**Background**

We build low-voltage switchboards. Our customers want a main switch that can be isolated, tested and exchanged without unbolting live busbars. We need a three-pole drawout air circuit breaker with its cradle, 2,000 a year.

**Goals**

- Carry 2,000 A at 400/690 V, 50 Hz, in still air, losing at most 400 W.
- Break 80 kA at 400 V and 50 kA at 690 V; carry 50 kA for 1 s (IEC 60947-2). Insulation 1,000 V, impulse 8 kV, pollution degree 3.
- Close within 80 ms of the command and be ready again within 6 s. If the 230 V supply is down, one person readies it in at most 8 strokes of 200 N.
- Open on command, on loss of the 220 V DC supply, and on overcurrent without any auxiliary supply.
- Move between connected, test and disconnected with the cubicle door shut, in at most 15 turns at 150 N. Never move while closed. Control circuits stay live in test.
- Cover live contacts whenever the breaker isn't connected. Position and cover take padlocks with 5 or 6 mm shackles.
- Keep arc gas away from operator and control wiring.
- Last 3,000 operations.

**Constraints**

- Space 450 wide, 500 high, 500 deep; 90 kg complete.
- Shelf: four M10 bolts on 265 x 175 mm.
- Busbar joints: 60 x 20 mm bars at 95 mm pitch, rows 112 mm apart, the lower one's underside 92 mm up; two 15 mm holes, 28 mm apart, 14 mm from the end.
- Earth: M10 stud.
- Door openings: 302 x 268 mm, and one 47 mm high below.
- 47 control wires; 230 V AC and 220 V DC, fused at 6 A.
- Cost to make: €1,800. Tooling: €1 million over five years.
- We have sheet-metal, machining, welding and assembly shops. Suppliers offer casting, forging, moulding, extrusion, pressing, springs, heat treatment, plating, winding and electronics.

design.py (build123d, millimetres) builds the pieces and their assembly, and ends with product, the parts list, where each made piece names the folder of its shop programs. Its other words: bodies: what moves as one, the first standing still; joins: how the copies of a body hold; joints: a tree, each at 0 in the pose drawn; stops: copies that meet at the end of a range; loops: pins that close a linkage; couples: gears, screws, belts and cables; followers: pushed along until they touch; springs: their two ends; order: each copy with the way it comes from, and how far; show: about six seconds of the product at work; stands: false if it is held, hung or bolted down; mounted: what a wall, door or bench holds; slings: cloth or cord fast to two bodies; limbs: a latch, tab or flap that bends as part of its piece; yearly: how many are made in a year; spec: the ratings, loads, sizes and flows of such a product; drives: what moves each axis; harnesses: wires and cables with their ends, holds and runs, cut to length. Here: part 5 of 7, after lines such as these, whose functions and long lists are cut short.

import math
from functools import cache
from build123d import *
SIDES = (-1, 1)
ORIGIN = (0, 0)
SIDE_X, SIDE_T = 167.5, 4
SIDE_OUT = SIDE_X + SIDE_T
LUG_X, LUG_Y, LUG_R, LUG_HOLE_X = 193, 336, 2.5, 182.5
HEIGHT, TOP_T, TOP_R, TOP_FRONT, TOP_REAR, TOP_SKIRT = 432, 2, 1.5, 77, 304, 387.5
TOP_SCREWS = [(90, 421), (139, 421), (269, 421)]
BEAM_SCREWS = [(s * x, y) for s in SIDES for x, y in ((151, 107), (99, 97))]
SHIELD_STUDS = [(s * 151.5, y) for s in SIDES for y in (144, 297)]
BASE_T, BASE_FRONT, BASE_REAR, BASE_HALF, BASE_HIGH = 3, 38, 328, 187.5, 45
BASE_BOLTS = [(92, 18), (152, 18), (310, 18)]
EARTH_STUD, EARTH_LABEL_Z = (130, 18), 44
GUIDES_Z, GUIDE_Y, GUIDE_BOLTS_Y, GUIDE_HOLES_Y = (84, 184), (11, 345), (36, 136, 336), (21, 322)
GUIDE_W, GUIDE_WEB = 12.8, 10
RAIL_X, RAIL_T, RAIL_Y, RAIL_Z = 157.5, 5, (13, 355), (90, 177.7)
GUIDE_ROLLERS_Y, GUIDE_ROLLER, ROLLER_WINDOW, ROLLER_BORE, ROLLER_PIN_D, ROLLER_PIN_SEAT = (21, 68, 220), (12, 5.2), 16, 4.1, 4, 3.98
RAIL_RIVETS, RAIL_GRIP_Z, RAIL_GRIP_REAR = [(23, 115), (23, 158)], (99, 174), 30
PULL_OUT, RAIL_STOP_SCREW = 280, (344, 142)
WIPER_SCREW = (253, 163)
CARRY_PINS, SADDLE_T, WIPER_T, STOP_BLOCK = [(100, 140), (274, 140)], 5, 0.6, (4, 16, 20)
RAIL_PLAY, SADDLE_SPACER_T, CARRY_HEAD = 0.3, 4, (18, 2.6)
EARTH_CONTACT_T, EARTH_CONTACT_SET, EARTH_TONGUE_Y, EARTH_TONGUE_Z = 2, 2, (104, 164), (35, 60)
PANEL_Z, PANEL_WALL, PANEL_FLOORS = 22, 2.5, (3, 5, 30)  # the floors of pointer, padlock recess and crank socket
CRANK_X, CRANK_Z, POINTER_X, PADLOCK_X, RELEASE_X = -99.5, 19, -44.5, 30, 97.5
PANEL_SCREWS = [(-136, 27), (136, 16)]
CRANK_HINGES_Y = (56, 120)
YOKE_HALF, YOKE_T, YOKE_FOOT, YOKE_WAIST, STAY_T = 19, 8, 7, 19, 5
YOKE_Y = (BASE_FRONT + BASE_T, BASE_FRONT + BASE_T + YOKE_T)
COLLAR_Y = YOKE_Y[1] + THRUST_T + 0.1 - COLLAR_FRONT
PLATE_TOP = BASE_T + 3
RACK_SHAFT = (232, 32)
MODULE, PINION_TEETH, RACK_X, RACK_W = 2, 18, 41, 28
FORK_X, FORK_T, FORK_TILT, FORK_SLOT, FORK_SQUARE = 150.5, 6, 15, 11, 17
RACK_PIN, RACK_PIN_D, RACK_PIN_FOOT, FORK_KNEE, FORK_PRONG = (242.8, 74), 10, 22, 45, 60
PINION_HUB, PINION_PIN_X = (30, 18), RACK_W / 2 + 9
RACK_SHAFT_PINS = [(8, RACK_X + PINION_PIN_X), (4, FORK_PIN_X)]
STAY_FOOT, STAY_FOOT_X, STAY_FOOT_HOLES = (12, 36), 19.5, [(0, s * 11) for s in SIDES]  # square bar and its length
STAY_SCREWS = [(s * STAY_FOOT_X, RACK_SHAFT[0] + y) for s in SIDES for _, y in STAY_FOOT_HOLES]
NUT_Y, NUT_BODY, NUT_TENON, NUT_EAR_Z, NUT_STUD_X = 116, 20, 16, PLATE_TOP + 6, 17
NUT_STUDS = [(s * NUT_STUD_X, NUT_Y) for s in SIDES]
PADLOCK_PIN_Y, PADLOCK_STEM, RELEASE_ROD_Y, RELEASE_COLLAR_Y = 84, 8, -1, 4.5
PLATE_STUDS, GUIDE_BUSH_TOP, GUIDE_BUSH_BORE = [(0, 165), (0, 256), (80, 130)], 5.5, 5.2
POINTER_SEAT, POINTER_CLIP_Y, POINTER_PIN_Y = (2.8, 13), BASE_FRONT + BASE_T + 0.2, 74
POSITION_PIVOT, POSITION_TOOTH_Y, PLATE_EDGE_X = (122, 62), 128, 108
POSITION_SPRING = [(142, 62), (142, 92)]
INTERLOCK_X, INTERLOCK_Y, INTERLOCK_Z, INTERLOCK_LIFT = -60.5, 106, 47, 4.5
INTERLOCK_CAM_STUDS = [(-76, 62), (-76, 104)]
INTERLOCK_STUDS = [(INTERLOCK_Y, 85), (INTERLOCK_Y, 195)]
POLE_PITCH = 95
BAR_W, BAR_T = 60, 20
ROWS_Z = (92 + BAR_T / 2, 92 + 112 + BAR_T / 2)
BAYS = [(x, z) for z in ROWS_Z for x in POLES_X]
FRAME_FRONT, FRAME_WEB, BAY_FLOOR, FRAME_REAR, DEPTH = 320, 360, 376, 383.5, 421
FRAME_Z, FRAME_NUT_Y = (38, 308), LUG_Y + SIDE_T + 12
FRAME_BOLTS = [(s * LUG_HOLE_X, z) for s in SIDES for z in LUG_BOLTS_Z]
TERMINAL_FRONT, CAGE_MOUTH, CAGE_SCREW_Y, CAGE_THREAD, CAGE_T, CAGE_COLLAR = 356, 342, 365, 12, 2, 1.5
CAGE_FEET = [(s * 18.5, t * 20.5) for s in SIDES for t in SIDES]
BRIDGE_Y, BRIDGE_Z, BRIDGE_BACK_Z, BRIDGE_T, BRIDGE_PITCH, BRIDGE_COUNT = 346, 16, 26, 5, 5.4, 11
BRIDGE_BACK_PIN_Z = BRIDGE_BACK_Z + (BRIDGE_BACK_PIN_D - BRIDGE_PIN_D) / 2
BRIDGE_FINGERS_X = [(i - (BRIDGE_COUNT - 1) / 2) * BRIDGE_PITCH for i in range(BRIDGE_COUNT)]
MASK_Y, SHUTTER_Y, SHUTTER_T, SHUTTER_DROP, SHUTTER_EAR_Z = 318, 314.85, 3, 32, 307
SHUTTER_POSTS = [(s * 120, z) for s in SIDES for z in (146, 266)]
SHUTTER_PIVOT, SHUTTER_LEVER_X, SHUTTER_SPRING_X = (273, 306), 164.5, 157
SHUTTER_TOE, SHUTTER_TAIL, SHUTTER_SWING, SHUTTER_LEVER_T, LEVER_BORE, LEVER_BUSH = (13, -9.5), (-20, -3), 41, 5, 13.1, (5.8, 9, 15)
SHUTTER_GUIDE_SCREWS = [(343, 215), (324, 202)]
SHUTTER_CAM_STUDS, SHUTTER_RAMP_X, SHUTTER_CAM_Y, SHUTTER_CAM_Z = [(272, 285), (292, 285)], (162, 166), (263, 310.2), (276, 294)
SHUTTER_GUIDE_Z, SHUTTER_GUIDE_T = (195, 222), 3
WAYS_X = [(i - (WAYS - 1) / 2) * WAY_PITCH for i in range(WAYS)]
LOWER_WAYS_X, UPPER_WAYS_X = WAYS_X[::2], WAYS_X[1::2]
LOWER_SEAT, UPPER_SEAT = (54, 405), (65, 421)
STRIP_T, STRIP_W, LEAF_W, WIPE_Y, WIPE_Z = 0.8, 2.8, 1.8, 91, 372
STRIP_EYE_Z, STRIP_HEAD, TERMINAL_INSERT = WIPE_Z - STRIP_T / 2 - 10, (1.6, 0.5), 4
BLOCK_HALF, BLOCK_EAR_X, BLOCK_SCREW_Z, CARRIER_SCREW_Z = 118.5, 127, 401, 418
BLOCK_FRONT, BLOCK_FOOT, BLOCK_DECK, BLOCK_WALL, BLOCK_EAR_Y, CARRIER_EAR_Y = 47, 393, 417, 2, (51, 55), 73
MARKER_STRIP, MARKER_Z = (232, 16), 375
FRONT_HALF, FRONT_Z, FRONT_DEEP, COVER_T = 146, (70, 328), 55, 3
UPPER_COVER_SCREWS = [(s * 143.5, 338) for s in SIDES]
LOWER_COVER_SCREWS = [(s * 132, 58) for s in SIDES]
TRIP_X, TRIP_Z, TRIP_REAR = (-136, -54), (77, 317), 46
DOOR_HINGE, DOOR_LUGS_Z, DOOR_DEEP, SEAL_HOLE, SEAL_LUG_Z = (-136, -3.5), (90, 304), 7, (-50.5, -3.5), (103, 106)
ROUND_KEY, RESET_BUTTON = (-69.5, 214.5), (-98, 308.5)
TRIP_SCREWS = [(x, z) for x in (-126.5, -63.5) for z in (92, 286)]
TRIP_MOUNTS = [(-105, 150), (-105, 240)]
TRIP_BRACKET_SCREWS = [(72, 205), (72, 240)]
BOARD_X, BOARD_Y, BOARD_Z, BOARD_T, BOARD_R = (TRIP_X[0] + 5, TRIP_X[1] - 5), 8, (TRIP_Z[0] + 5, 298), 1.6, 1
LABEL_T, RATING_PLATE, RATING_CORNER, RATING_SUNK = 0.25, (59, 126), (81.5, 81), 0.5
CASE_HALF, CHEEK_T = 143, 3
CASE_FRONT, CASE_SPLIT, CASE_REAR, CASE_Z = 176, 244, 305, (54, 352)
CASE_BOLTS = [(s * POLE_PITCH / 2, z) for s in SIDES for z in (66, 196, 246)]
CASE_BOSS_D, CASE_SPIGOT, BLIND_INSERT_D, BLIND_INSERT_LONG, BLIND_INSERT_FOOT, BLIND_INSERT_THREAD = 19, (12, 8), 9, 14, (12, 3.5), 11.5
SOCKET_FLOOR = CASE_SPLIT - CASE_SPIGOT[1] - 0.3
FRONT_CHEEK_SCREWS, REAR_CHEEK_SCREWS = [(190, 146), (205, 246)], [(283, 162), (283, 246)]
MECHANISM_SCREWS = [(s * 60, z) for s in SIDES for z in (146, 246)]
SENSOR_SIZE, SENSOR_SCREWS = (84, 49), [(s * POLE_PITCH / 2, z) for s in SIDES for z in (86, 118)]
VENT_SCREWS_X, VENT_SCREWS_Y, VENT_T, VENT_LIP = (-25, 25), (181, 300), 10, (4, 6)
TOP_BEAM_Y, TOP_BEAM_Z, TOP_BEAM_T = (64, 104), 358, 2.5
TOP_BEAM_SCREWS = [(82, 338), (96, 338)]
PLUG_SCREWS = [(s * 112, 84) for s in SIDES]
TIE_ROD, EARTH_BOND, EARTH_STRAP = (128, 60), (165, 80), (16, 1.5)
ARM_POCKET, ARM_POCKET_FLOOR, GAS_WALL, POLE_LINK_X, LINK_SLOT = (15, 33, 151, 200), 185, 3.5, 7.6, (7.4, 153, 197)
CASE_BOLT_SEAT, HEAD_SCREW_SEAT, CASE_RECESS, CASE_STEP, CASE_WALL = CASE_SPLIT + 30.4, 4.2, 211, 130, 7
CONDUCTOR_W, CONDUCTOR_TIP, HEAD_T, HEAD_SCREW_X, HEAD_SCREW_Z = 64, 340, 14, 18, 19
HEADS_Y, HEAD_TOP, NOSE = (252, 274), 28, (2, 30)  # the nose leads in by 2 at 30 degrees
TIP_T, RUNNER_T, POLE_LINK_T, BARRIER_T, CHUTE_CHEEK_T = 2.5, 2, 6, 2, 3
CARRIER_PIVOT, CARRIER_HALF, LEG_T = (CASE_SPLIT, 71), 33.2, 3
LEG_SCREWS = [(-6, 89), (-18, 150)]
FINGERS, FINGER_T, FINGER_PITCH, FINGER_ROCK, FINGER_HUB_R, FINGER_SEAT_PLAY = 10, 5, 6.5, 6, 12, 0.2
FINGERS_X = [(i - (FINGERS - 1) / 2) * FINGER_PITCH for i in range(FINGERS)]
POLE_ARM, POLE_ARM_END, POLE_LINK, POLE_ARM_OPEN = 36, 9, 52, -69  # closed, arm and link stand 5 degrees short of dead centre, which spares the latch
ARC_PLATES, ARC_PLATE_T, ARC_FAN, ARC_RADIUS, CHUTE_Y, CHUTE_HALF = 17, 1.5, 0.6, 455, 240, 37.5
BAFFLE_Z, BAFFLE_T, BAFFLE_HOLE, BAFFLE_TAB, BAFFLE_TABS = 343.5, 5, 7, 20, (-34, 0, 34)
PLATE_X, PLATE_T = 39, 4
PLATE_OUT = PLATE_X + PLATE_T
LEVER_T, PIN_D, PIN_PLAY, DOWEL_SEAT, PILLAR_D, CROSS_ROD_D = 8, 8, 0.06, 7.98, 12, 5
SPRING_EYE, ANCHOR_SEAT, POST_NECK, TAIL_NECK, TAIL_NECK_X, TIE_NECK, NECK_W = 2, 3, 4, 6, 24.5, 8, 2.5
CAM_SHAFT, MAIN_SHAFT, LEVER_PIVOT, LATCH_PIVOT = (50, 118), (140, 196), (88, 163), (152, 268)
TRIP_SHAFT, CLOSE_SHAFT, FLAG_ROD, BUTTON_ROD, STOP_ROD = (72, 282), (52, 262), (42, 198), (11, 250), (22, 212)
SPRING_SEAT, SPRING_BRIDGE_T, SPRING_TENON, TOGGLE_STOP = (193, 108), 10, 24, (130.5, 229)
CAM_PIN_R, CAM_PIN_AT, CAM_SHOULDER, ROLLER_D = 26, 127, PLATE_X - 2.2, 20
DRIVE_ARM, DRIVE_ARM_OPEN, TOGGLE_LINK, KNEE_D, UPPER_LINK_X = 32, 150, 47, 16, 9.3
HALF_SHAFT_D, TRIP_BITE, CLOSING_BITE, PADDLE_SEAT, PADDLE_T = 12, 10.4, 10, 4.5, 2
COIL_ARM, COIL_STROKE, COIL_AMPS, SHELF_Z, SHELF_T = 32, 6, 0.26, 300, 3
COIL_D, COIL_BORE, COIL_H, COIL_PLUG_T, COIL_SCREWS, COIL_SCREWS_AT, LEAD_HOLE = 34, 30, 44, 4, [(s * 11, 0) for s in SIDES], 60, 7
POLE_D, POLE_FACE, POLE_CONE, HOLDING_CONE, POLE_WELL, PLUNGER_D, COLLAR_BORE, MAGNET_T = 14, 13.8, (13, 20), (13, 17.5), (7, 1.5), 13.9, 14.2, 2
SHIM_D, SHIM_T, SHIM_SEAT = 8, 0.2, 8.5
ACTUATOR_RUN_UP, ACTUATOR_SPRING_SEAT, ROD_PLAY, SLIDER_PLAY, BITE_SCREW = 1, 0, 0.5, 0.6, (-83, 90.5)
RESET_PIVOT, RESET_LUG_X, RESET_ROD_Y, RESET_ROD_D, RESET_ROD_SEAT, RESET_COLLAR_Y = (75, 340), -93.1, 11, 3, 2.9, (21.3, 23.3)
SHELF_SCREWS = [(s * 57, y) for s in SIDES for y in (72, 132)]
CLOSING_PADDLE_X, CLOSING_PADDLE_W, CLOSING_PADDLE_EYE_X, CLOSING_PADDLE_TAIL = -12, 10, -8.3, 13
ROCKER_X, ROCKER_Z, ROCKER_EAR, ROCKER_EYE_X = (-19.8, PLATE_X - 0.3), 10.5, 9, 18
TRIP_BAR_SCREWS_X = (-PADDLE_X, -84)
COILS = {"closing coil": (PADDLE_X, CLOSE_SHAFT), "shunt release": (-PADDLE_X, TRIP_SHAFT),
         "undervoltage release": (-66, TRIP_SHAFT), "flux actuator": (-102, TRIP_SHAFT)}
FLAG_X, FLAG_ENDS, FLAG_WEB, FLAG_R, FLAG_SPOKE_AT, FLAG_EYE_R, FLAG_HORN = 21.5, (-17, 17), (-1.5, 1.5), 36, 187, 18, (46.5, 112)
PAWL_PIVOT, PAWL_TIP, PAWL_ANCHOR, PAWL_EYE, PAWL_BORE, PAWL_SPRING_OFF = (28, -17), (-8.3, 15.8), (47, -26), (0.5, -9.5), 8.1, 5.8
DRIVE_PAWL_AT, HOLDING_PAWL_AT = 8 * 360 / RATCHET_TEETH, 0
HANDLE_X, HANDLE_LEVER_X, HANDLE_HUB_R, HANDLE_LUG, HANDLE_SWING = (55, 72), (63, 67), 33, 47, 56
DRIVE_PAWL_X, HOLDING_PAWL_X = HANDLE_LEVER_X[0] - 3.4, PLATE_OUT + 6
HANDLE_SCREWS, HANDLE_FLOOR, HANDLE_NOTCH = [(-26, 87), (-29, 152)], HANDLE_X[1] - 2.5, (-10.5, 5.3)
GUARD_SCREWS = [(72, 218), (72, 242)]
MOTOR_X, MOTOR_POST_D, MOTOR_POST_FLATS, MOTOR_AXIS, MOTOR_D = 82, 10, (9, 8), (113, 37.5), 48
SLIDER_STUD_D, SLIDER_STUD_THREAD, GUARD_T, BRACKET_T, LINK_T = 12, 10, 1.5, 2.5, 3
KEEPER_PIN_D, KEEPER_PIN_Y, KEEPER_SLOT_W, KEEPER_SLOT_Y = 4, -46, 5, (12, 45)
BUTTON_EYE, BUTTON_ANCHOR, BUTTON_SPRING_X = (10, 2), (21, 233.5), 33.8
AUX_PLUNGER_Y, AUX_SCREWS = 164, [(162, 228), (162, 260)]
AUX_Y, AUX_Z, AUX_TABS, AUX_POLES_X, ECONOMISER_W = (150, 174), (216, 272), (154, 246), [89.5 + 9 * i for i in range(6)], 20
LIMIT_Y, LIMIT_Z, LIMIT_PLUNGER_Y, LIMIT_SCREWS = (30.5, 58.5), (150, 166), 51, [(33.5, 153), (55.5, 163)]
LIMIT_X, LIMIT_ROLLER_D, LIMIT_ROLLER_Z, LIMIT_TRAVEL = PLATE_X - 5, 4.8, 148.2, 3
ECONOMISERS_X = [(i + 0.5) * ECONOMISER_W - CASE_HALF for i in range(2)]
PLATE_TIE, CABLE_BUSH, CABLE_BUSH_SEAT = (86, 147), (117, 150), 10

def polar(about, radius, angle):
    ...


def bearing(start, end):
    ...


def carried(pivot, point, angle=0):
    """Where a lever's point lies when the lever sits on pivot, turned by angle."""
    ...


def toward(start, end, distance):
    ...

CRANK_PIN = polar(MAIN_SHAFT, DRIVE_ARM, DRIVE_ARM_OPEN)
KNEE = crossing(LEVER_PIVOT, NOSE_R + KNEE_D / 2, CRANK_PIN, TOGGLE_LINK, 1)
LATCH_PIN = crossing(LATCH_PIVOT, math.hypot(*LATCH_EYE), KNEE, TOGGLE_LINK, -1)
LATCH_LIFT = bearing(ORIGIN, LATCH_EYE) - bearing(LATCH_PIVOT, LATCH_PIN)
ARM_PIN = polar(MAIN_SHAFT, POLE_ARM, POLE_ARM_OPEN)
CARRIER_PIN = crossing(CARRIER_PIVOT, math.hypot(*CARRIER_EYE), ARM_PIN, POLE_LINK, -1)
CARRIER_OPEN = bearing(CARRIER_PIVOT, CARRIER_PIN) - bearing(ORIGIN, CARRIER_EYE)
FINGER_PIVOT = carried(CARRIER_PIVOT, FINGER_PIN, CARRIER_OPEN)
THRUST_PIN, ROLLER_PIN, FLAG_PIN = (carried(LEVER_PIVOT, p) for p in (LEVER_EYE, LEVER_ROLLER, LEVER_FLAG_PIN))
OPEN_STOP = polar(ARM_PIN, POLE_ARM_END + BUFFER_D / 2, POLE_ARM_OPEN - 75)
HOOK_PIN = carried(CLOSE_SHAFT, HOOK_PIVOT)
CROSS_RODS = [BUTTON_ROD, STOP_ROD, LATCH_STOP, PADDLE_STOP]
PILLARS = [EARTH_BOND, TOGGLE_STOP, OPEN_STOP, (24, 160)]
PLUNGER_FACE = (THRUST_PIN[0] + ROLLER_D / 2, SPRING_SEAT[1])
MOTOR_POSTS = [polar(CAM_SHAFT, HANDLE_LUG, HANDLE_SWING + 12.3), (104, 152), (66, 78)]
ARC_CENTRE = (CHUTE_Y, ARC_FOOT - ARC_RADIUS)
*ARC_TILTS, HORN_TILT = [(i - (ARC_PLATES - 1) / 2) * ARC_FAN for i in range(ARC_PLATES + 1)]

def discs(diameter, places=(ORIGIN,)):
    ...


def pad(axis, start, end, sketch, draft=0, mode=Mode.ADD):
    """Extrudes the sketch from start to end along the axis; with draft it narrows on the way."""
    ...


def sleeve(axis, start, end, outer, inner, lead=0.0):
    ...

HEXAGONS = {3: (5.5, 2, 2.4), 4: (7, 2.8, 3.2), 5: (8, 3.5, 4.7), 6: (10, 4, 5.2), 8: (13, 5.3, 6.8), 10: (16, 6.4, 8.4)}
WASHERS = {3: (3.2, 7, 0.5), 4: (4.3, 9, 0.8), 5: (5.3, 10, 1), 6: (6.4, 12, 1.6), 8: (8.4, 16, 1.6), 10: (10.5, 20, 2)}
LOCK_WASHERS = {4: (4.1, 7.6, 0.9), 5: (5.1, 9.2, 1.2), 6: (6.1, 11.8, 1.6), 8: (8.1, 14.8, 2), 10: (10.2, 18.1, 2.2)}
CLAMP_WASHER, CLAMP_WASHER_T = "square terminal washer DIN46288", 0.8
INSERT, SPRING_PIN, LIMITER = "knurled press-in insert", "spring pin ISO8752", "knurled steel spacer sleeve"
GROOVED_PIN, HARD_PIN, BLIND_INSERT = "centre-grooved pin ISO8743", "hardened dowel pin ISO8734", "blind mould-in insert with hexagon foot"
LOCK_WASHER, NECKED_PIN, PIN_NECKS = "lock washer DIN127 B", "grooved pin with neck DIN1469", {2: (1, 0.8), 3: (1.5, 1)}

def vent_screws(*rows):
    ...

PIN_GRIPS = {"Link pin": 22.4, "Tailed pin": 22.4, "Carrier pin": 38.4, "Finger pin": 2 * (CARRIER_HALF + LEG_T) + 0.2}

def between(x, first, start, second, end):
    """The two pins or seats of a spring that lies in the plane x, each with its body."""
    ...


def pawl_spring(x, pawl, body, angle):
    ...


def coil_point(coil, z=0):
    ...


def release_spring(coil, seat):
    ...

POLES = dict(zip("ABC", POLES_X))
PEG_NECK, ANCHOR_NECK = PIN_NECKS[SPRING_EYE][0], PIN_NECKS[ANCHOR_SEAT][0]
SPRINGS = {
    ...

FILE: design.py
    "Pawl spring": ((0.5, 4, 18, 17, (PEG_NECK, ANCHOR_NECK)), [pawl_spring(DRIVE_PAWL_X - PAWL_SPRING_OFF, "drive pawl", "handle", DRIVE_PAWL_AT),
                                                                pawl_spring(HOLDING_PAWL_X + PAWL_SPRING_OFF, "holding pawl", "breaker", HOLDING_PAWL_AT)]),
    "Return spring": ((0.5, 6.4, 9, 24, None), [
        *[(("breaker", coil_point(coil, POLE_WELL[1])), (coil, coil_point(coil, POLE_FACE + COIL_STROKE))) for coil in list(COILS)[:2]],
        between(RESET_BUTTON[0], "breaker", (3, RESET_BUTTON[1]), "reset button", (RESET_COLLAR_Y[0], RESET_BUTTON[1]))]),

    "Tripping spring": ((0.85, 6.4, 10, 22.4, None), [release_spring("undervoltage release", COIL_H - POLE_FACE + SHIM_T)]),
    "Actuator spring": ((0.9, 6.4, 36, 74, None), [release_spring("flux actuator", ACTUATOR_SPRING_SEAT)]),
    "Button spring": ((0.5, 4, 18, 17, (PEG_NECK, ANCHOR_NECK)), [
        between(s * BUTTON_SPRING_X, body, carried(BUTTON_ROD, BUTTON_EYE), "breaker", BUTTON_ANCHOR) for s, body in zip(SIDES, ("open button", "close button"))]),
    "Shutter spring": ((0.5, 5, 80, 50, (3.8, 3.8)), [
        between(s * SHUTTER_SPRING_X, "shutter", (SHUTTER_Y + SHUTTER_T / 2, SHUTTER_EAR_Z + 0.85), "cradle", (SHUTTER_Y + SHUTTER_T / 2, SHUTTER_GUIDE_Z[1] - 1.5))
        for s in SIDES]),
    "Padlock spring": ((0.8, 11.6, 11, 56, None), [between(PADLOCK_X, "cradle", (BASE_FRONT + BASE_T, PANEL_Z), "padlock slide", (PADLOCK_PIN_Y - 1.03, PANEL_Z))]),
    "Position latch spring": ((0.5, 5, 17, 18, (POST_NECK, POST_NECK)), [
        (("position latch", (*POSITION_SPRING[0], 10.5)), ("cradle", (*POSITION_SPRING[1], 10.5)))]),
}


def spring_tips(name, ends):
    """A spring reaches from seat to seat, or with its hooks round two pins."""
    (wire, *_, pins), (start, end) = SPRINGS[name][0], (Vector(point) for _, point in ends)
    way = (end - start).normalized()
    return (start - way * (pins[0] + wire) / 2, end + way * (pins[1] + wire) / 2) if pins else (start, end)


def coil_spring(name):
    (wire, outer, *_, pins), spans = SPRINGS[name]
    start, end = spring_tips(name, spans[0])
    length, radius = round((end - start).length, 2), (outer - wire) / 2
    hook = 2 * radius - wire / 2 if pins else 0
    with BuildPart() as piece:
        if pins:
            revolve(Plane.XY.offset(radius) * discs(0.98 * wire, [(radius, 0)]), Axis((0, 0, radius), REAR), 180)
            pad("z", radius, hook + wire, discs(0.98 * wire, [(-radius, 0)]))
            split(bisect_by=Plane.XY)
            mirror(about=Plane.XY.offset(length / 2))
        add(sleeve("z", hook, length - hook, outer, outer - 2 * wire))
    return piece.part


@cache
def make_closing_spring():
    return coil_spring("Closing spring")


@cache
def make_inner_closing_spring():
    return coil_spring("Inner closing spring")


@cache
def make_opening_spring():
    return coil_spring("Opening spring")


@cache
def make_contact_spring():
    return coil_spring("Contact spring")


@cache
def make_trip_latch_spring():
    return coil_spring("Trip latch spring")


@cache
def make_closing_latch_spring():
    return coil_spring("Closing latch spring")


@cache
def make_flag_spring():
    return coil_spring("Flag spring")


@cache
def make_trip_shaft_spring():
    return coil_spring("Trip shaft spring")


@cache
def make_closing_shaft_spring():
    return coil_spring("Closing shaft spring")


@cache
def make_rocker_spring():
    return coil_spring("Rocker spring")


@cache
def make_hook_spring():
    return coil_spring("Hook spring")


@cache
def make_handle_spring():
    return coil_spring("Handle spring")


@cache
def make_pawl_spring():
    return coil_spring("Pawl spring")


@cache
def make_return_spring():
    return coil_spring("Return spring")


@cache
def make_tripping_spring():
    return coil_spring("Tripping spring")


@cache
def make_actuator_spring():
    return coil_spring("Actuator spring")


@cache
def make_button_spring():
    return coil_spring("Button spring")


@cache
def make_shutter_spring():
    return coil_spring("Shutter spring")


@cache
def make_padlock_spring():
    return coil_spring("Padlock spring")


@cache
def make_position_latch_spring():
    return coil_spring("Position latch spring")


# Where each copy sits, and on which body

RIGHT, LEFT, REAR, FRONT, UP, DOWN = (1, 0, 0), (-1, 0, 0), (0, 1, 0), (0, -1, 0), (0, 0, 1), (0, 0, -1)
PLACES, BODIES, FASTENERS = {}, {"cradle": []}, {}


def place(body, piece, locations=(Location(),)):
    for location in [locations] if isinstance(locations, Location) else locations:
        PLACES.setdefault(piece, []).append(location)
        BODIES.setdefault(body, []).append(f"{piece}-{len(PLACES[piece])}")


def fasten(body, piece, size, locations):
    FASTENERS[piece] = size
    place(body, piece, locations)


def with_washers(body, piece, size, seats, locked=False, plain=True):
    d = int(size.split("M")[1].split("x")[0])
    for name, kind, sizes in [("washer", "ISO7089", WASHERS)] * plain + [("lock washer", LOCK_WASHER, LOCK_WASHERS)] * locked:
        fasten(body, f"{piece} {name}", f"{kind} M{d}", seats)
        seats = [seat * Pos(0, 0, sizes[d][2]) for seat in seats]
    fasten(body, piece, size, seats)


def with_lock_washers(body, piece, size, seats):
    with_washers(body, piece, size, seats, locked=True, plain=False)


def pivoted(x, pivot=ORIGIN, angle=0):
    return Location((x, *pivot), (angle, 0, 0))


def facing(way, *point):
    return Plane(point, z_dir=way).location


def flanks(x, points, out=1):
    """Seats at both sides, the left ones first; they face outward, or inward with out = -1."""
    return [facing((s * out, 0, 0), s * x, *point) for s in SIDES for point in points]


def across(way, y, points):
    return [facing(way, x, y, z) for x, z in points]


def level(way, z, points):
    return [facing(way, x, y, z) for x, y in points]


def moulded_in(piece, way, y, points):
    fasten("breaker", piece, f"{BLIND_INSERT} M6x{BLIND_INSERT_LONG}", [Plane((x, y, z), RIGHT, way).location for x, z in points])


def pin(body, piece, x, point, head=-1):
    """A headed pin with its clip; head is the side on which its head lies."""
    place(body, piece, Location((x, *point), (0, 0, 90 + 90 * head)))
    fasten(body, f"{piece} clip", "DIN6799 6", Plane((x - head * PIN_GRIPS[piece] / 2, *point), DOWN, (-head, 0, 0)).location)


def place_cradle():
    for piece in ("Base", "Left side plate", "Right side plate", "Top cover", "Cross beam", "Left lifting grip", "Right lifting grip", "Racking panel",
                  "Interlock cam", "Rear frame", "Shutter mask", "Left shutter guide", "Right shutter guide", "Terminal carrier", "Terminal block"):
        place("cradle", piece)
    with_washers("cradle", "Base bolt", "ISO4017 M6x20", flanks(SIDE_OUT, BASE_BOLTS), locked=True)
    for piece in ("Left earth contact", "Right earth contact"):
        place("cradle", piece)
    fasten("cradle", "Base nut", "ISO4032 M6",
           [seat * Pos(0, 0, lift) for seat, lift in zip(flanks(SIDE_X - BASE_T, BASE_BOLTS, -1), 2 * (EARTH_CONTACT_T, EARTH_CONTACT_T, 0))])
    fasten("cradle", "Earth stud", "ISO4017 M10x40", facing(RIGHT, BASE_T + EARTH_CONTACT_T - SIDE_X, *EARTH_STUD))
    with_washers("cradle", "Earth nut", "ISO4032 M10", [facing(LEFT, -SIDE_OUT, *EARTH_STUD)])
    with_washers("cradle", "Earth nut", "ISO4032 M10", [PLACES["Earth nut"][0] * Pos(0, 0, HEXAGONS[10][2])], locked=True)
    place("cradle", "Earth label", Location((-SIDE_OUT, EARTH_STUD[0], EARTH_LABEL_Z), (0, 0, -90)))
    with_washers("cradle", "Top screw", "ISO7045 M5x12", flanks(SIDE_OUT, TOP_SCREWS), locked=True)
    fasten("cradle", "Top press nut", "CLINCH M5", flanks(SIDE_X - TOP_T, TOP_SCREWS, -1))
    fasten("cradle", "Beam press nut", "CLINCH M4", level(DOWN, HEIGHT - 2 * TOP_T, BEAM_SCREWS))
    with_washers("cradle", "Cross beam screw", "ISO7045 M4x10", level(UP, HEIGHT, BEAM_SCREWS), locked=True)
    place("cradle", "Arc shield", Pos(0, 0, HEIGHT - TOP_T))
    fasten("cradle", "Shield stud", "STUD M4x10", level(DOWN, HEIGHT, SHIELD_STUDS))
    fasten("cradle", "Shield nut", "ISO4032 M4", level(DOWN, HEIGHT - TOP_T - BARRIER_T, SHIELD_STUDS))

    place("cradle", "Rail guide", [Location((s * SIDE_X, 0, z), (0, 90 - 90 * s, 0)) for s in SIDES for z in GUIDES_Z])
    rollers = [(y, z) for z in GUIDES_Z for y in GUIDE_ROLLERS_Y]
    place("cradle", "Guide roller", [pivoted(s * (RAIL_X + RAIL_T / 2), point) for s in SIDES for point in rollers])
    fasten("cradle", "Roller pin", f"{HARD_PIN} {ROLLER_PIN_D}x12", flanks(SIDE_X - GUIDE_W, rollers))
    with_washers("cradle", "Guide bolt", "ISO4017 M6x20", flanks(SIDE_OUT, [(y, z) for y in GUIDE_BOLTS_Y for z in GUIDES_Z]), locked=True)
    tail = carried(SHUTTER_PIVOT, SHUTTER_TAIL, -SHUTTER_SWING)
    blocks = (RAIL_STOP_SCREW[0] - 3 - PULL_OUT, RAIL_STOP_SCREW[1]), (tail[0] + 5, tail[1] + 14)
    place("cradle", "Stop block", [Pos(s * (SIDE_X - 2), *block) for s in SIDES for block in blocks])
    place("cradle", "Earth wiper", [Location((s * SIDE_X, *WIPER_SCREW), (0, 90 - 90 * s, 0)) for s in SIDES])
    with_lock_washers("cradle", "Wiper screw", "ISO4762 M6x10", flanks(SIDE_OUT, [WIPER_SCREW]))
    fasten("cradle", "Wiper nut", "ISO4035 M6", flanks(SIDE_X - 0.6, [WIPER_SCREW], -1))

    with_washers("cradle", "Frame bolt", "ISO4017 M8x25", across(FRONT, LUG_Y, FRAME_BOLTS))
    fasten("cradle", "Frame sleeve", f"{LIMITER} M8x12", across(FRONT, LUG_Y + SIDE_T, FRAME_BOLTS))
    fasten("cradle", "Frame nut", "ISO4032 M8", [Plane((x, FRAME_NUT_Y, z), UP, REAR).location for x, z in FRAME_BOLTS])
    for x, z in BAYS:
        halves = [Location((x, 0, z), (0, angle, 0)) for angle in (180, 0)]
        place("cradle", "Terminal", Pos(x, 0, z))
        place("cradle", "Cage plate", halves)
        place("cradle", "Bridge finger", [half * Pos(u, BRIDGE_Y, BRIDGE_Z) for half in halves for u in BRIDGE_FINGERS_X])
        for piece, v in (("Bridge pin", BRIDGE_Z), ("Bridge back pin", BRIDGE_BACK_PIN_Z)):
            place("cradle", piece, [half * Pos(0, BRIDGE_Y, v) for half in halves])
        place("cradle", "Bridge spring", [half * Pos(0, BRIDGE_Y, BRIDGE_BACK_Z) for half in halves])
        fasten("cradle", "Cage screw", "ISO7045 M5x12", [Pos(x, 0, 0) * seat for seat in flanks(BAR_W / 2 + CAGE_T, [(CAGE_SCREW_Y, z)])])
        fasten("cradle", "Cage foot screw", "ISO7045 M5x12", across(REAR, FRAME_REAR, [(x + u, z + v) for u, v in CAGE_FEET]))

    place("shutter", "Shutter")
    fasten("cradle", "Post insert", f"{INSERT} M6x10", across(FRONT, FRAME_FRONT, SHUTTER_POSTS))
    place("cradle", "Shutter post", across(FRONT, MASK_Y, SHUTTER_POSTS))
    for s, body in zip(SIDES, ("left shutter lever", "right shutter lever")):
        place(body, "Shutter lever", pivoted(s * SHUTTER_LEVER_X, SHUTTER_PIVOT))
    place("cradle", "Lever bush", flanks(SIDE_X, [SHUTTER_PIVOT], -1))
    with_washers("cradle", "Lever bolt", "ISO4017 M8x16", flanks(SIDE_OUT, [SHUTTER_PIVOT]), locked=True)
    fasten("cradle", "Shutter guide screw", "ISO7045 M4x12", flanks(SIDE_OUT, SHUTTER_GUIDE_SCREWS))
    fasten("cradle", "Shutter guide nut", "ISO4032 M4", flanks(SIDE_X - 3, SHUTTER_GUIDE_SCREWS, -1))

    place("cradle", "Marker strip", Pos(-MARKER_STRIP[0] / 2, BLOCK_EAR_Y[0], MARKER_Z))
    ears = [(s * BLOCK_EAR_X, CARRIER_SCREW_Z) for s in SIDES]
    with_washers("cradle", "Carrier screw", "ISO7045 M5x10", across(FRONT, CARRIER_EAR_Y, ears))
    fasten("cradle", "Carrier press nut", "CLINCH M5", across(REAR, TOP_FRONT + TOP_T, ears))
    fasten("cradle", "Block screw", "TAPPING 3.5x13", across(FRONT, BLOCK_EAR_Y[0], [(s * BLOCK_EAR_X, BLOCK_SCREW_Z) for s in SIDES]))
    for piece, ways, (y, z) in (("Lower secondary contact", LOWER_WAYS_X, LOWER_SEAT), ("Upper secondary contact", UPPER_WAYS_X, UPPER_SEAT)):
        place("cradle", piece, [Pos(x, 0, 0) for x in ways])
        fasten("cradle", "Terminal screw washer", f"{CLAMP_WASHER} M3", across(FRONT, y - STRIP_T, [(x, z) for x in ways]))
        fasten("cradle", "Terminal screw", "ISO7045 M3x8", across(FRONT, y - STRIP_T - CLAMP_WASHER_T, [(x, z) for x in ways]))
        fasten("cradle", "Terminal insert", f"{INSERT} M3x{TERMINAL_INSERT}", across(REAR, y + BLOCK_WALL + TERMINAL_INSERT, [(x, z) for x in ways]))


def place_racking_drive():
    fasten("cradle", "Panel screw", "ISO7045 M5x10", across(FRONT, BASE_FRONT - 3, PANEL_SCREWS))
    fasten("cradle", "Panel press nut", "CLINCH M5", across(REAR, BASE_FRONT + BASE_T, PANEL_SCREWS))
    place("cradle", "Thrust plate")
    place("cradle", "Thrust stay", [Pos(s * (YOKE_HALF + STAY_T / 2), 0, 0) for s in SIDES])
    place("cradle", "Stay foot", [Pos(s * STAY_FOOT_X, RACK_SHAFT[0], BASE_T) for s in SIDES])
    fasten("cradle", "Stay screw", "ISO10642 M4x12", level(DOWN, 0, STAY_SCREWS))
    place("spindle", "Spindle", Pos(0, 0, PANEL_Z))
    place("spindle", "Spindle collar", Pos(0, COLLAR_Y, PANEL_Z))
    place("cradle", "Spindle bush", facing(FRONT, 0, BASE_FRONT, PANEL_Z))
    place("cradle", "Thrust washer", facing(REAR, 0, YOKE_Y[1], PANEL_Z))
    fasten("spindle", "Collar pin", f"{SPRING_PIN} 4x20", Pos(0, COLLAR_Y, PANEL_Z - 10))
    for piece in ("Travelling plate", "Thrust bar", "Pointer cam"):
        place("travelling plate", piece)
    place("travelling plate", "Spindle nut", Pos(0, NUT_Y, 0))
    fasten("travelling plate", "Drive stud", "STUD M5x15", level(UP, BASE_T, NUT_STUDS))
    fasten("travelling plate", "Drive nut", "ISO4032 M5", level(UP, NUT_EAR_Z, NUT_STUDS))
    place("travelling plate", "Rack", [Pos(s * RACK_X, RACK_SHAFT[0], 0) for s in SIDES])
    fasten("cradle", "Guide stud", "STUD M5x15", level(UP, 0, PLATE_STUDS + [POSITION_PIVOT]))
    place("cradle", "Guide bush", level(UP, BASE_T, PLATE_STUDS + [POSITION_PIVOT]))
    fasten("cradle", "Guide nut", "ISO4032 M5", level(UP, BASE_T + GUIDE_BUSH_TOP, PLATE_STUDS + [POSITION_PIVOT]))
    fasten("cradle", "Interlock cam stud", "STUD M5x12", level(UP, 0, INTERLOCK_CAM_STUDS))
    fasten("cradle", "Interlock cam nut", "ISO4032 M5", level(UP, PLATE_TOP, INTERLOCK_CAM_STUDS))
    place("racking shaft", "Racking shaft", pivoted(0, RACK_SHAFT))
    place("racking shaft", "Pinion", [Location((s * RACK_X, *RACK_SHAFT), (0, 0, 90 - 90 * s)) for s in SIDES])
    for piece, (diameter, x) in zip(("Pinion pin", "Fork pin"), RACK_SHAFT_PINS):
        fasten("racking shaft", piece, f"{SPRING_PIN} {diameter}x{PINION_HUB[0]}", [pivoted(s * x, RACK_SHAFT) * Pos(0, 0, -PINION_HUB[0] / 2) for s in SIDES])
    place("racking shaft", "Racking fork", [pivoted(s * FORK_X, RACK_SHAFT, -FORK_TILT) for s in SIDES])
    place("pointer", "Pointer", Pos(POINTER_X, 0, PANEL_Z))
    place("pointer", "Pointer shaft", Location((POINTER_X, 0, PANEL_Z), (0, 135, 0)))
    fasten("pointer", "Pointer clip", "DIN6799 4", Plane((POINTER_X, POINTER_CLIP_Y, PANEL_Z), DOWN, REAR).location)
    fasten("pointer", "Pointer pin", f"{SPRING_PIN} 2x16", Location((POINTER_X, POINTER_PIN_Y, PANEL_Z), (0, 135, 0)) * Pos(0, 0, -3))
    for piece in ("Release button", "Release rod"):
        place("release button", piece, Pos(RELEASE_X, 0, PANEL_Z))
    place("position latch", "Position latch")
    place("position latch", "Spring post", Pos(*POSITION_SPRING[0], PLATE_TOP))
    place("cradle", "Spring post", Pos(*POSITION_SPRING[1], BASE_T))
    place("padlock slide", "Padlock slide", Pos(PADLOCK_X, 0, 0))
    fasten("padlock slide", "Padlock pin", f"{GROOVED_PIN} 2x30", Pos(PADLOCK_X, PADLOCK_PIN_Y, BASE_T + 0.5))
    for piece in ("Crank grip", "Crank arm", "Crank shank"):
        place(piece.lower(), piece, Pos(CRANK_X, 0, CRANK_Z))
    for body, y in zip(("crank grip", "crank shank"), CRANK_HINGES_Y):
        fasten(body, "Crank pin", f"{SPRING_PIN} 4x12", facing(RIGHT, CRANK_X - 6, y, CRANK_Z))


def place_breaker_frame():
    outside = CASE_HALF + CHEEK_T
    for piece in ("Rear casing", "Front casing", "Left cheek", "Right cheek", "Left shutter cam", "Right shutter cam", "Top beam", "Secondary plug",
                  "Sensor cover", "Duct liner"):
        place("breaker", piece)
    for piece in ("Left rail grip", "Right rail grip"):
        place("rails", piece)
    place("rails", "Rail", [Pos(s * (RAIL_X + RAIL_T / 2), 0, 0) for s in SIDES])
    for piece, x in (("Saddle spacer", RAIL_X - SADDLE_SPACER_T / 2), ("Saddle", RAIL_X - SADDLE_SPACER_T - SADDLE_T / 2)):
        place("rails", piece, [pivoted(s * x, point) for s in SIDES for point in CARRY_PINS])
    fasten("rails", "Grip rivet", "RIVET 4x8", flanks(RAIL_X + RAIL_T + 3, RAIL_RIVETS))
    with_lock_washers("rails", "Rail stop screw", "ISO4762 M6x10", flanks(RAIL_X, [RAIL_STOP_SCREW], -1))
    place("breaker", "Carrying pin", flanks(outside, CARRY_PINS))
    place("breaker", "Racking pin", flanks(outside, [RACK_PIN]))
    place("breaker", "Shaft bush", flanks(CASE_HALF, [MAIN_SHAFT], -1))
    place("breaker", "Tie rod", pivoted(0, TIE_ROD))
    moulded_in("Casing insert", REAR, SOCKET_FLOOR, CASE_BOLTS)
    with_washers("breaker", "Casing bolt", "ISO4762 M6x50", across(REAR, CASE_BOLT_SEAT, CASE_BOLTS))
    fasten("breaker", "Chute cover insert", f"{INSERT} M4x10", level(UP, CASE_Z[1], vent_screws(*VENT_SCREWS_Y)))
    with_washers("breaker", "Chute cover screw", "ISO7045 M4x20", level(UP, CASE_Z[1] + VENT_T, vent_screws(*VENT_SCREWS_Y)))
    fasten("breaker", "Cheek insert", f"{INSERT} M5x8", flanks(CASE_HALF, FRONT_CHEEK_SCREWS + REAR_CHEEK_SCREWS))
    with_lock_washers("breaker", "Cheek screw", "ISO7045 M5x12", flanks(outside, FRONT_CHEEK_SCREWS + REAR_CHEEK_SCREWS + TOP_BEAM_SCREWS + [TIE_ROD]))
    fasten("breaker", "Cheek press nut", "CLINCH M5", across(REAR, FRONT_DEEP + COVER_T + CHEEK_T, LOWER_COVER_SCREWS))
    fasten("breaker", "Top beam press nut", "CLINCH M5", flanks(CASE_HALF - TOP_BEAM_T, TOP_BEAM_SCREWS, -1))
    fasten("breaker", "Cover press nut", "CLINCH M5", across(REAR, TOP_BEAM_Y[0] + TOP_BEAM_T, UPPER_COVER_SCREWS))
    fasten("breaker", "Shutter cam stud", "STUD M4x12", flanks(CASE_HALF, SHUTTER_CAM_STUDS))
    with_washers("breaker", "Shutter cam nut", "ISO4032 M4", flanks(outside + 3, SHUTTER_CAM_STUDS))
    fasten("breaker", "Sensor cover screw", "TAPPING 3.5x9.5", across(REAR, CASE_REAR + 2, SENSOR_SCREWS))
    place("breaker", "Plug strip", [Pos(x, 0, 0) for x in WAYS_X])
    fasten("breaker", "Plug screw", "TAPPING 3.5x9.5", level(DOWN, TOP_BEAM_Z - TOP_BEAM_T, PLUG_SCREWS))


def place_pole(pole, x):
    carrier, fingers, (low, high) = f"carrier {pole}", f"fingers {pole}", ROWS_Z
    place("breaker", "Lower conductor", Pos(x, 0, low))
    place("breaker", "Upper conductor", Pos(x, 0, high))
    place("breaker", "Fixed tip", [Pos(x + s * CONDUCTOR_W / 4, HEADS_Y[1], high) for s in SIDES])
    place("breaker", "Current sensor", Pos(x, 0, low))
    for piece in ("Arc runner", "Braid"):
        place("breaker", piece, Pos(x, 0, 0))
    for y, z in zip(HEADS_Y, ROWS_Z):
        screws = [(x + s * HEAD_SCREW_X, z + HEAD_SCREW_Z) for s in SIDES]
        with_washers("breaker", "Conductor screw", "ISO4762 M6x16", across(REAR, y + HEAD_T + HEAD_SCREW_SEAT, screws))
    swung = pivoted(x, CARRIER_PIVOT, CARRIER_OPEN)
    place(carrier, "Contact carrier", swung)
    place(carrier, "Carrier axle", swung)
    place(carrier, "Carrier leg", [swung * Pos(s * (CARRIER_HALF + LEG_T / 2), 0, 0) for s in SIDES])
    fasten(carrier, "Leg screw", "TAPPING 4.2x13", [swung * seat for seat in flanks(CARRIER_HALF + LEG_T, LEG_SCREWS)])
    pin(carrier, "Finger pin", x, FINGER_PIVOT)
    pin(carrier, "Carrier pin", x, CARRIER_PIN)
    rocked = [pivoted(x + u, FINGER_PIVOT, CARRIER_OPEN - FINGER_ROCK) for u in FINGERS_X]
    place(fingers, "Moving finger", rocked)
    place(fingers, "Moving tip", [finger * Pos(0, 13, 35) for finger in rocked])
    place(f"link {pole}", "Pole link", [pivoted(x + s * POLE_LINK_X, ARM_PIN, bearing(ARM_PIN, CARRIER_PIN)) for s in SIDES])
    for piece, tilts in (("Arc plate", ARC_TILTS), ("Arc horn", [HORN_TILT])):
        place("breaker", piece, [pivoted(x, polar(ARC_CENTRE, ARC_RADIUS, 90 + tilt), tilt) for tilt in tilts])
    place("breaker", "Chute cheek", [Pos(x + s * (CHUTE_HALF + 1.5), 0, 0) for s in SIDES])
    place("breaker", "Chute baffle", Pos(x, CHUTE_Y, BAFFLE_Z))
    place("breaker", "Chute cover", Pos(x, 0, CASE_Z[1]))


def place_mechanism():
    for piece in ("Left mechanism plate", "Right mechanism plate", "Handle guard", "Gearmotor", "Auxiliary switch", "Limit switch"):
        place("breaker", piece)
    place("breaker", "Cable bush", facing(RIGHT, PLATE_OUT, *CABLE_BUSH))
    moulded_in("Mechanism insert", FRONT, CASE_FRONT, MECHANISM_SCREWS)
    with_lock_washers("breaker", "Mechanism screw", "ISO4762 M6x16", across(FRONT, CASE_FRONT - PLATE_T, MECHANISM_SCREWS))
    place("breaker", "Frame pillar", [pivoted(0, point) for point in PILLARS])
    place("breaker", "Opening buffer", pivoted(0, OPEN_STOP))
    place("breaker", "Closing buffer", pivoted(0, TOGGLE_STOP))
    seats = flanks(PLATE_OUT, PILLARS)
    seats[len(PILLARS)] *= Pos(0, 0, EARTH_STRAP[1])
    with_lock_washers("breaker", "Pillar screw", "ISO4017 M6x16", seats)
    place("breaker", "Earth strap", pivoted(0, EARTH_BOND))
    with_lock_washers("breaker", "Strap screw", "ISO7045 M5x12", [facing(RIGHT, CASE_HALF + CHEEK_T, *EARTH_BOND)])
    fasten("breaker", "Strap nut", "ISO4032 M5", facing(LEFT, CASE_HALF - EARTH_STRAP[1], *EARTH_BOND))
    place("breaker", "Shaft bush", flanks(PLATE_X, [CAM_SHAFT], -1))
    place("cradle", "Shaft bush", flanks(SIDE_X, [RACK_SHAFT], -1))
    place("breaker", "Flag rod", pivoted(0, FLAG_ROD))
    place("breaker", "Cross rod", [pivoted(0, point) for point in CROSS_RODS])

    place("main shaft", "Main shaft", pivoted(0, MAIN_SHAFT))
    place("main shaft", "Drive arm", pivoted(0, MAIN_SHAFT, POLE_ARM_OPEN))
    pin("main shaft", "Link pin", 0, ARM_PIN)
    for s in SIDES:
        place("main shaft", "Pole arm", pivoted(s * POLE_PITCH, MAIN_SHAFT, POLE_ARM_OPEN))
        pin("main shaft", "Tailed pin", s * POLE_PITCH, ARM_PIN, s)
    pin("main shaft", "Tailed pin", 0, CRANK_PIN)
    place("lower link", "Lower link", [pivoted(s * 6, CRANK_PIN, bearing(CRANK_PIN, KNEE)) for s in SIDES])
    place("upper link", "Upper link", [pivoted(s * UPPER_LINK_X, KNEE, bearing(KNEE, LATCH_PIN)) for s in SIDES])
    place("upper link", "Link spacer", pivoted(0, toward(KNEE, LATCH_PIN, TOGGLE_LINK / 2)))
    place("upper link", "Knee roller", pivoted(0, KNEE))
    pin("upper link", "Link pin", 0, KNEE)
    place("trip latch", "Trip latch", pivoted(0, LATCH_PIVOT, -LATCH_LIFT))
    place("trip latch", "Pivot shaft", pivoted(0, LATCH_PIVOT))
    pin("trip latch", "Tailed pin", 0, LATCH_PIN, 1)
    fasten("trip latch", "Link washer", "ISO7089 M8", flanks(LEVER_T / 2, [LATCH_PIN]) + flanks(LEVER_T / 2 + 1.6, [LATCH_PIN]))

    place("storage lever", "Storage lever", pivoted(0, LEVER_PIVOT))
    place("storage lever", "Pivot shaft", pivoted(0, LEVER_PIVOT))
    place("storage lever", "Cam roller", [pivoted(s * 7.6, point) for s in SIDES for point in (ROLLER_PIN, THRUST_PIN)])
    pin("storage lever", "Link pin", 0, ROLLER_PIN)
    pin("storage lever", "Link pin", 0, THRUST_PIN)
    fasten("storage lever", "Flag pin", "ISO2338 8x28", facing(RIGHT, -3, *FLAG_PIN))
    place("spring plunger", "Spring plunger", pivoted(0, PLUNGER_FACE))
    for piece in ("Spring bridge", "Spring seat washer", "Spring rod"):
        place("breaker", piece, pivoted(0, SPRING_SEAT))
    fasten("breaker", "Keeper pin", f"{SPRING_PIN} {KEEPER_PIN_D}x16", pivoted(0, SPRING_SEAT) * Pos(0, KEEPER_PIN_Y, -6))
    for piece in ("Charging shaft", "Ratchet", "Handle spacer", "Gearmotor output"):
        place("cams", piece, pivoted(0, CAM_SHAFT))
    place("cams", "Charging cam", [pivoted(s * 8, CAM_SHAFT) for s in SIDES])
    fasten("cams", "Cam pin", "ISO2338 8x50", facing(RIGHT, -13.5, *polar(CAM_SHAFT, CAM_PIN_R, CAM_PIN_AT)))
    place("closing latch", "Closing latch", pivoted(0, FLAG_ROD))
    place("contact flag", "Contact flag", pivoted(-FLAG_X, FLAG_ROD, bearing(FLAG_ROD, CRANK_PIN)))
    place("charge flag", "Charge flag", pivoted(FLAG_X, FLAG_ROD, bearing(FLAG_ROD, FLAG_PIN)))
    place("open button", "Open button", pivoted(0, BUTTON_ROD))
    place("close button", "Close button", pivoted(0, BUTTON_ROD))
    place("trip half-shaft", "Trip half-shaft", pivoted(0, TRIP_SHAFT))
    place("breaker", "Bearing outer ring", flanks(PLATE_OUT, [TRIP_SHAFT]))
    place("trip half-shaft", "Bearing inner ring", flanks(PLATE_OUT, [TRIP_SHAFT]))
    place("closing half-shaft", "Closing half-shaft", pivoted(0, CLOSE_SHAFT, 180))
    place("closing rocker", "Closing rocker", pivoted(0, CLOSE_SHAFT))
    place("closing rocker", "Hook rivet", facing(LEFT, ROCKER_X[0], *HOOK_PIN))
    place("hook", "Anti-pumping hook", pivoted(-FLAG_X, HOOK_PIN))

    lever = HANDLE_LEVER_X[0]
    drive, holding = (carried(CAM_SHAFT, PAWL_PIVOT, angle) for angle in (DRIVE_PAWL_AT, HOLDING_PAWL_AT))
    for piece in ("Handle", "Handle lever"):
        place("handle", piece, pivoted(0, CAM_SHAFT))
    fasten("handle", "Handle screw", "ISO7045 M3x6", [facing(RIGHT, HANDLE_FLOOR, *carried(CAM_SHAFT, point)) for point in HANDLE_SCREWS])
    place("handle", "Spring post", facing(LEFT, lever, *polar(CAM_SHAFT, HANDLE_LUG, 0)))
    place("handle", "Pawl pin", facing(LEFT, lever, *drive))
    place("drive pawl", "Pawl", pivoted(DRIVE_PAWL_X, drive, DRIVE_PAWL_AT))
    place("holding pawl", "Pawl", pivoted(HOLDING_PAWL_X, holding, HOLDING_PAWL_AT))
    place("breaker", "Pawl stud", facing(RIGHT, PLATE_OUT, *holding))
    fasten("breaker", "Pawl clip", "DIN6799 6", Plane((PLATE_OUT + 9.1, *holding), FRONT, RIGHT).location)
    fasten("breaker", "Guard screw", "ISO7045 M4x6", [facing(RIGHT, PLATE_OUT + GUARD_T, *point) for point in GUARD_SCREWS])
    fasten("breaker", "Motor stud", "STUD M6x12", [facing(RIGHT, PLATE_X, *point) for point in MOTOR_POSTS])
    place("breaker", "Motor post", [pivoted(0, point) for point in MOTOR_POSTS])
    with_lock_washers("breaker", "Motor screw", "ISO4762 M6x16", [facing(RIGHT, MOTOR_X + 4, *point) for point in MOTOR_POSTS])

def place_controls():
    place("breaker", "Coil shelf", Pos(0, 0, SHELF_Z))
    with_lock_washers("breaker", "Shelf screw", "ISO7045 M4x8", level(UP, SHELF_Z + SHELF_T, SHELF_SCREWS))
    for i, coil in enumerate(COILS):  # the first two push when live; the others stand on their heads, and push when let go
        foot = Pos(coil_point(coil))
        lower, upper = foot * Rot(0, 0, COIL_SCREWS_AT), foot * Location((0, 0, COIL_H), (0, 180, 0))
        (core, winding, plunger, *rod), (pole_end, open_end) = COIL_PIECES[i], (lower, upper) if i < 2 else (upper, lower)
        for piece, at in ((core, pole_end), ("Coil collar", open_end), ("Coil bobbin", foot), (winding, foot), ("Coil tape", foot), ("Coil can", foot),
                          ("Lead bush", foot * facing(REAR, 0, COIL_D / 2, COIL_H / 2))):
            place("breaker", piece, at)
        place(coil, plunger, pole_end * Pos(0, 0, COIL_STROKE * (i < 2)) if rod else foot)
        if rod:
            place(coil, *rod, foot)
        else:
            place("breaker", "Holding magnet", pole_end)
        if coil == "undervoltage release":
            place(coil, "Residual shim", pole_end)
        if i < 2:
            fasten(coil, "Rod clip", "DIN6799 3.2", Plane(coil_point(coil), FRONT, DOWN).location)
        fasten("breaker", "Coil screw", "ISO7045 M3x6", [lower * seat for seat in level(DOWN, -SHELF_T, COIL_SCREWS)])
    fasten("breaker", "Bite screw", "ISO4026 M4x20", Pos(*BITE_SCREW, TRIP_SHAFT[1] + PADDLE_SEAT + PADDLE_T + 20))
    fasten("breaker", "Bite screw nut", "ISO4032 M4", level(DOWN, SHELF_Z, [BITE_SCREW]))
    place("breaker", "Reset lever pin", facing(LEFT, RESET_LUG_X, *RESET_PIVOT))
    place("reset lever", "Reset lever", pivoted(RESET_LUG_X - 3.4, RESET_PIVOT))
    place("closing half-shaft", "Closing paddle", pivoted(0, CLOSE_SHAFT))
    place("trip half-shaft", "Trip bar", pivoted(0, TRIP_SHAFT))
    for shaft, screws in (("Closing half-shaft", [CLOSING_PADDLE_X]), ("Trip half-shaft", TRIP_BAR_SCREWS_X)):
        with_lock_washers(shaft.lower(), "Paddle screw", "ISO7045 M4x10", [PLACES[shaft][0] * Pos(x, 0, PADDLE_SEAT + PADDLE_T) for x in screws])
    fasten("breaker", "Interlock stud", "STUD M6x12", [facing(LEFT, -PLATE_X, *point) for point in INTERLOCK_STUDS])
    place("trip slider", "Trip slider", Pos(INTERLOCK_X, 0, 0))
    place("breaker", "Slider stud", [facing(LEFT, -PLATE_OUT, *point) for point in INTERLOCK_STUDS])
    fasten("breaker", "Slider clip", "DIN6799 6", [Plane((INTERLOCK_X - 1.7, *point), REAR, LEFT).location for point in INTERLOCK_STUDS])
    place("auxiliary plunger", "Auxiliary plunger", Pos(POLE_PITCH, AUX_PLUNGER_Y, 0))
    fasten("breaker", "Auxiliary switch screw", "ISO7045 M5x10", flanks(CASE_HALF + CHEEK_T, AUX_SCREWS)[2:])
    place("breaker", "Economiser", [Pos(x, 0, 0) for x in ECONOMISERS_X])
    fasten("breaker", "Economiser screw", "ISO7045 M5x50", flanks(CASE_HALF + CHEEK_T, AUX_SCREWS)[:2])
    fasten("breaker", "Economiser nut", "ISO4032 M5", flanks(CASE_HALF - 2 * ECONOMISER_W, AUX_SCREWS, -1)[:2])
    place("limit plunger", "Limit plunger", Pos(LIMIT_X, LIMIT_PLUNGER_Y, LIMIT_ROLLER_Z))
    fasten("breaker", "Limit switch screw", "ISO7045 M3x16", [facing(LEFT, PLATE_X - 10, *point) for point in LIMIT_SCREWS])

    for piece in ("Trip unit face", "Trip unit case", "Display", "Keypad", "Trip unit bracket", "Front cover"):
        place("breaker", piece)
    place("breaker", "Trip board", Location((0, BOARD_Y + BOARD_T, 0), (90, 0, 0)))
    for piece in ("Reset button", "Reset rod"):
        place("reset button", piece, Pos(RESET_BUTTON[0], 0, RESET_BUTTON[1]))
    fasten("breaker", "Trip case screw", "TAPPING 2.9x9.5", across(REAR, BOARD_Y + BOARD_T + 2, TRIP_SCREWS))
    fasten("breaker", "Trip mount screw", "TAPPING 3.5x9.5", across(REAR, TRIP_REAR + BRACKET_T, TRIP_MOUNTS))
    with_lock_washers("breaker", "Trip bracket screw", "ISO7045 M5x10", flanks(CASE_HALF + CHEEK_T, TRIP_BRACKET_SCREWS)[:2])
    fasten("breaker", "Bracket press nut", "CLINCH M5", flanks(CASE_HALF - BRACKET_T, TRIP_BRACKET_SCREWS, -1)[:2])
    fasten("breaker", "Cover screw", "ISO7045 M5x10", across(FRONT, FRONT_DEEP + 4.5, UPPER_COVER_SCREWS) + across(FRONT, FRONT_DEEP, LOWER_COVER_SCREWS))
    place("clear door", "Clear door")
    fasten("breaker", "Door pin", f"{GROOVED_PIN} 2x12", [Pos(*DOOR_HINGE, z - 6) for z in DOOR_LUGS_Z])
    for piece, corner in LABELS.items():
        place("breaker", piece, Pos(corner))


def place_springs():
    for spring, (_, spans) in SPRINGS.items():
        for ends in spans:
            start, end = spring_tips(spring, ends)
            pin_axis = UP if spring == "Position latch spring" else RIGHT
            place(ends[0][0], spring, Plane(start, x_dir=Vector(pin_axis).cross(end - start), z_dir=end - start).location)
    pegged = [ends for spring in ("Pawl spring", "Flag spring", "Closing latch spring", "Hook spring", "Button spring") for ends in SPRINGS[spring][1]]
    for ((body, peg), _), way in zip(pegged, (LEFT, RIGHT, RIGHT, RIGHT, RIGHT, LEFT, RIGHT)):
        fasten(body, "Spring peg", f"{NECKED_PIN} {SPRING_EYE}x10", facing(way, *peg))
    for (_, (body, anchor)), way in zip(pegged, (LEFT, RIGHT, LEFT)):
        fasten(body, "Spring anchor", f"{NECKED_PIN} {ANCHOR_SEAT}x16", facing(way, *anchor))
    fasten("breaker", "Button anchor", f"{NECKED_PIN} {ANCHOR_SEAT}x10", flanks(BUTTON_SPRING_X, [BUTTON_ANCHOR], -1))


COIL_PIECES = [*[("Coil core", "Coil winding", "Coil plunger", rod) for rod in ("Closing rod", "Tripping rod")],
               ("Undervoltage core", "Coil winding", "Undervoltage plunger", "Tripping rod"), ("Actuator core", "Actuator winding", "Actuator plunger")]
LABELS = {"Rating plate": (RATING_CORNER[0], RATING_SUNK, RATING_CORNER[1]), "Notice label": (-136.5, FRONT_DEEP, 329), "Warning label": (-55.5, FRONT_DEEP, 329), "Circuit label": (-3.5, FRONT_DEEP, 329.5)}

place_cradle()
place_racking_drive()
place_breaker_frame()
for pole in POLES.items():
    place_pole(*pole)
place_mechanism()
place_controls()
place_springs()


# Materials and finishes

PAINT, YELLOW_ZINC, ZINC, BLACK, SILVER = "#dcdcd6 paint", "brass", "zinc steel", "blackened steel", "silver"
MADE = [
    ("steel DC01", PAINT, "Left side plate, Right side plate, Top cover, Cross beam"),
    ("mild steel S235", PAINT, "Stop block"),
    ("steel DC01", YELLOW_ZINC, "Base, Interlock cam, Pointer cam, Left cheek, Right cheek, Top beam, Left mechanism plate, "
                                "Right mechanism plate, Coil shelf, Trip unit bracket, Trip slider, Closing paddle, Closing rocker, Trip bar"),
    ("steel DC01", "#4a4e5a paint", "Handle guard"),
    ("steel DC01", ZINC, "Arc plate, Arc horn"),
    ("steel DC01", "nickel", "Arc runner"),
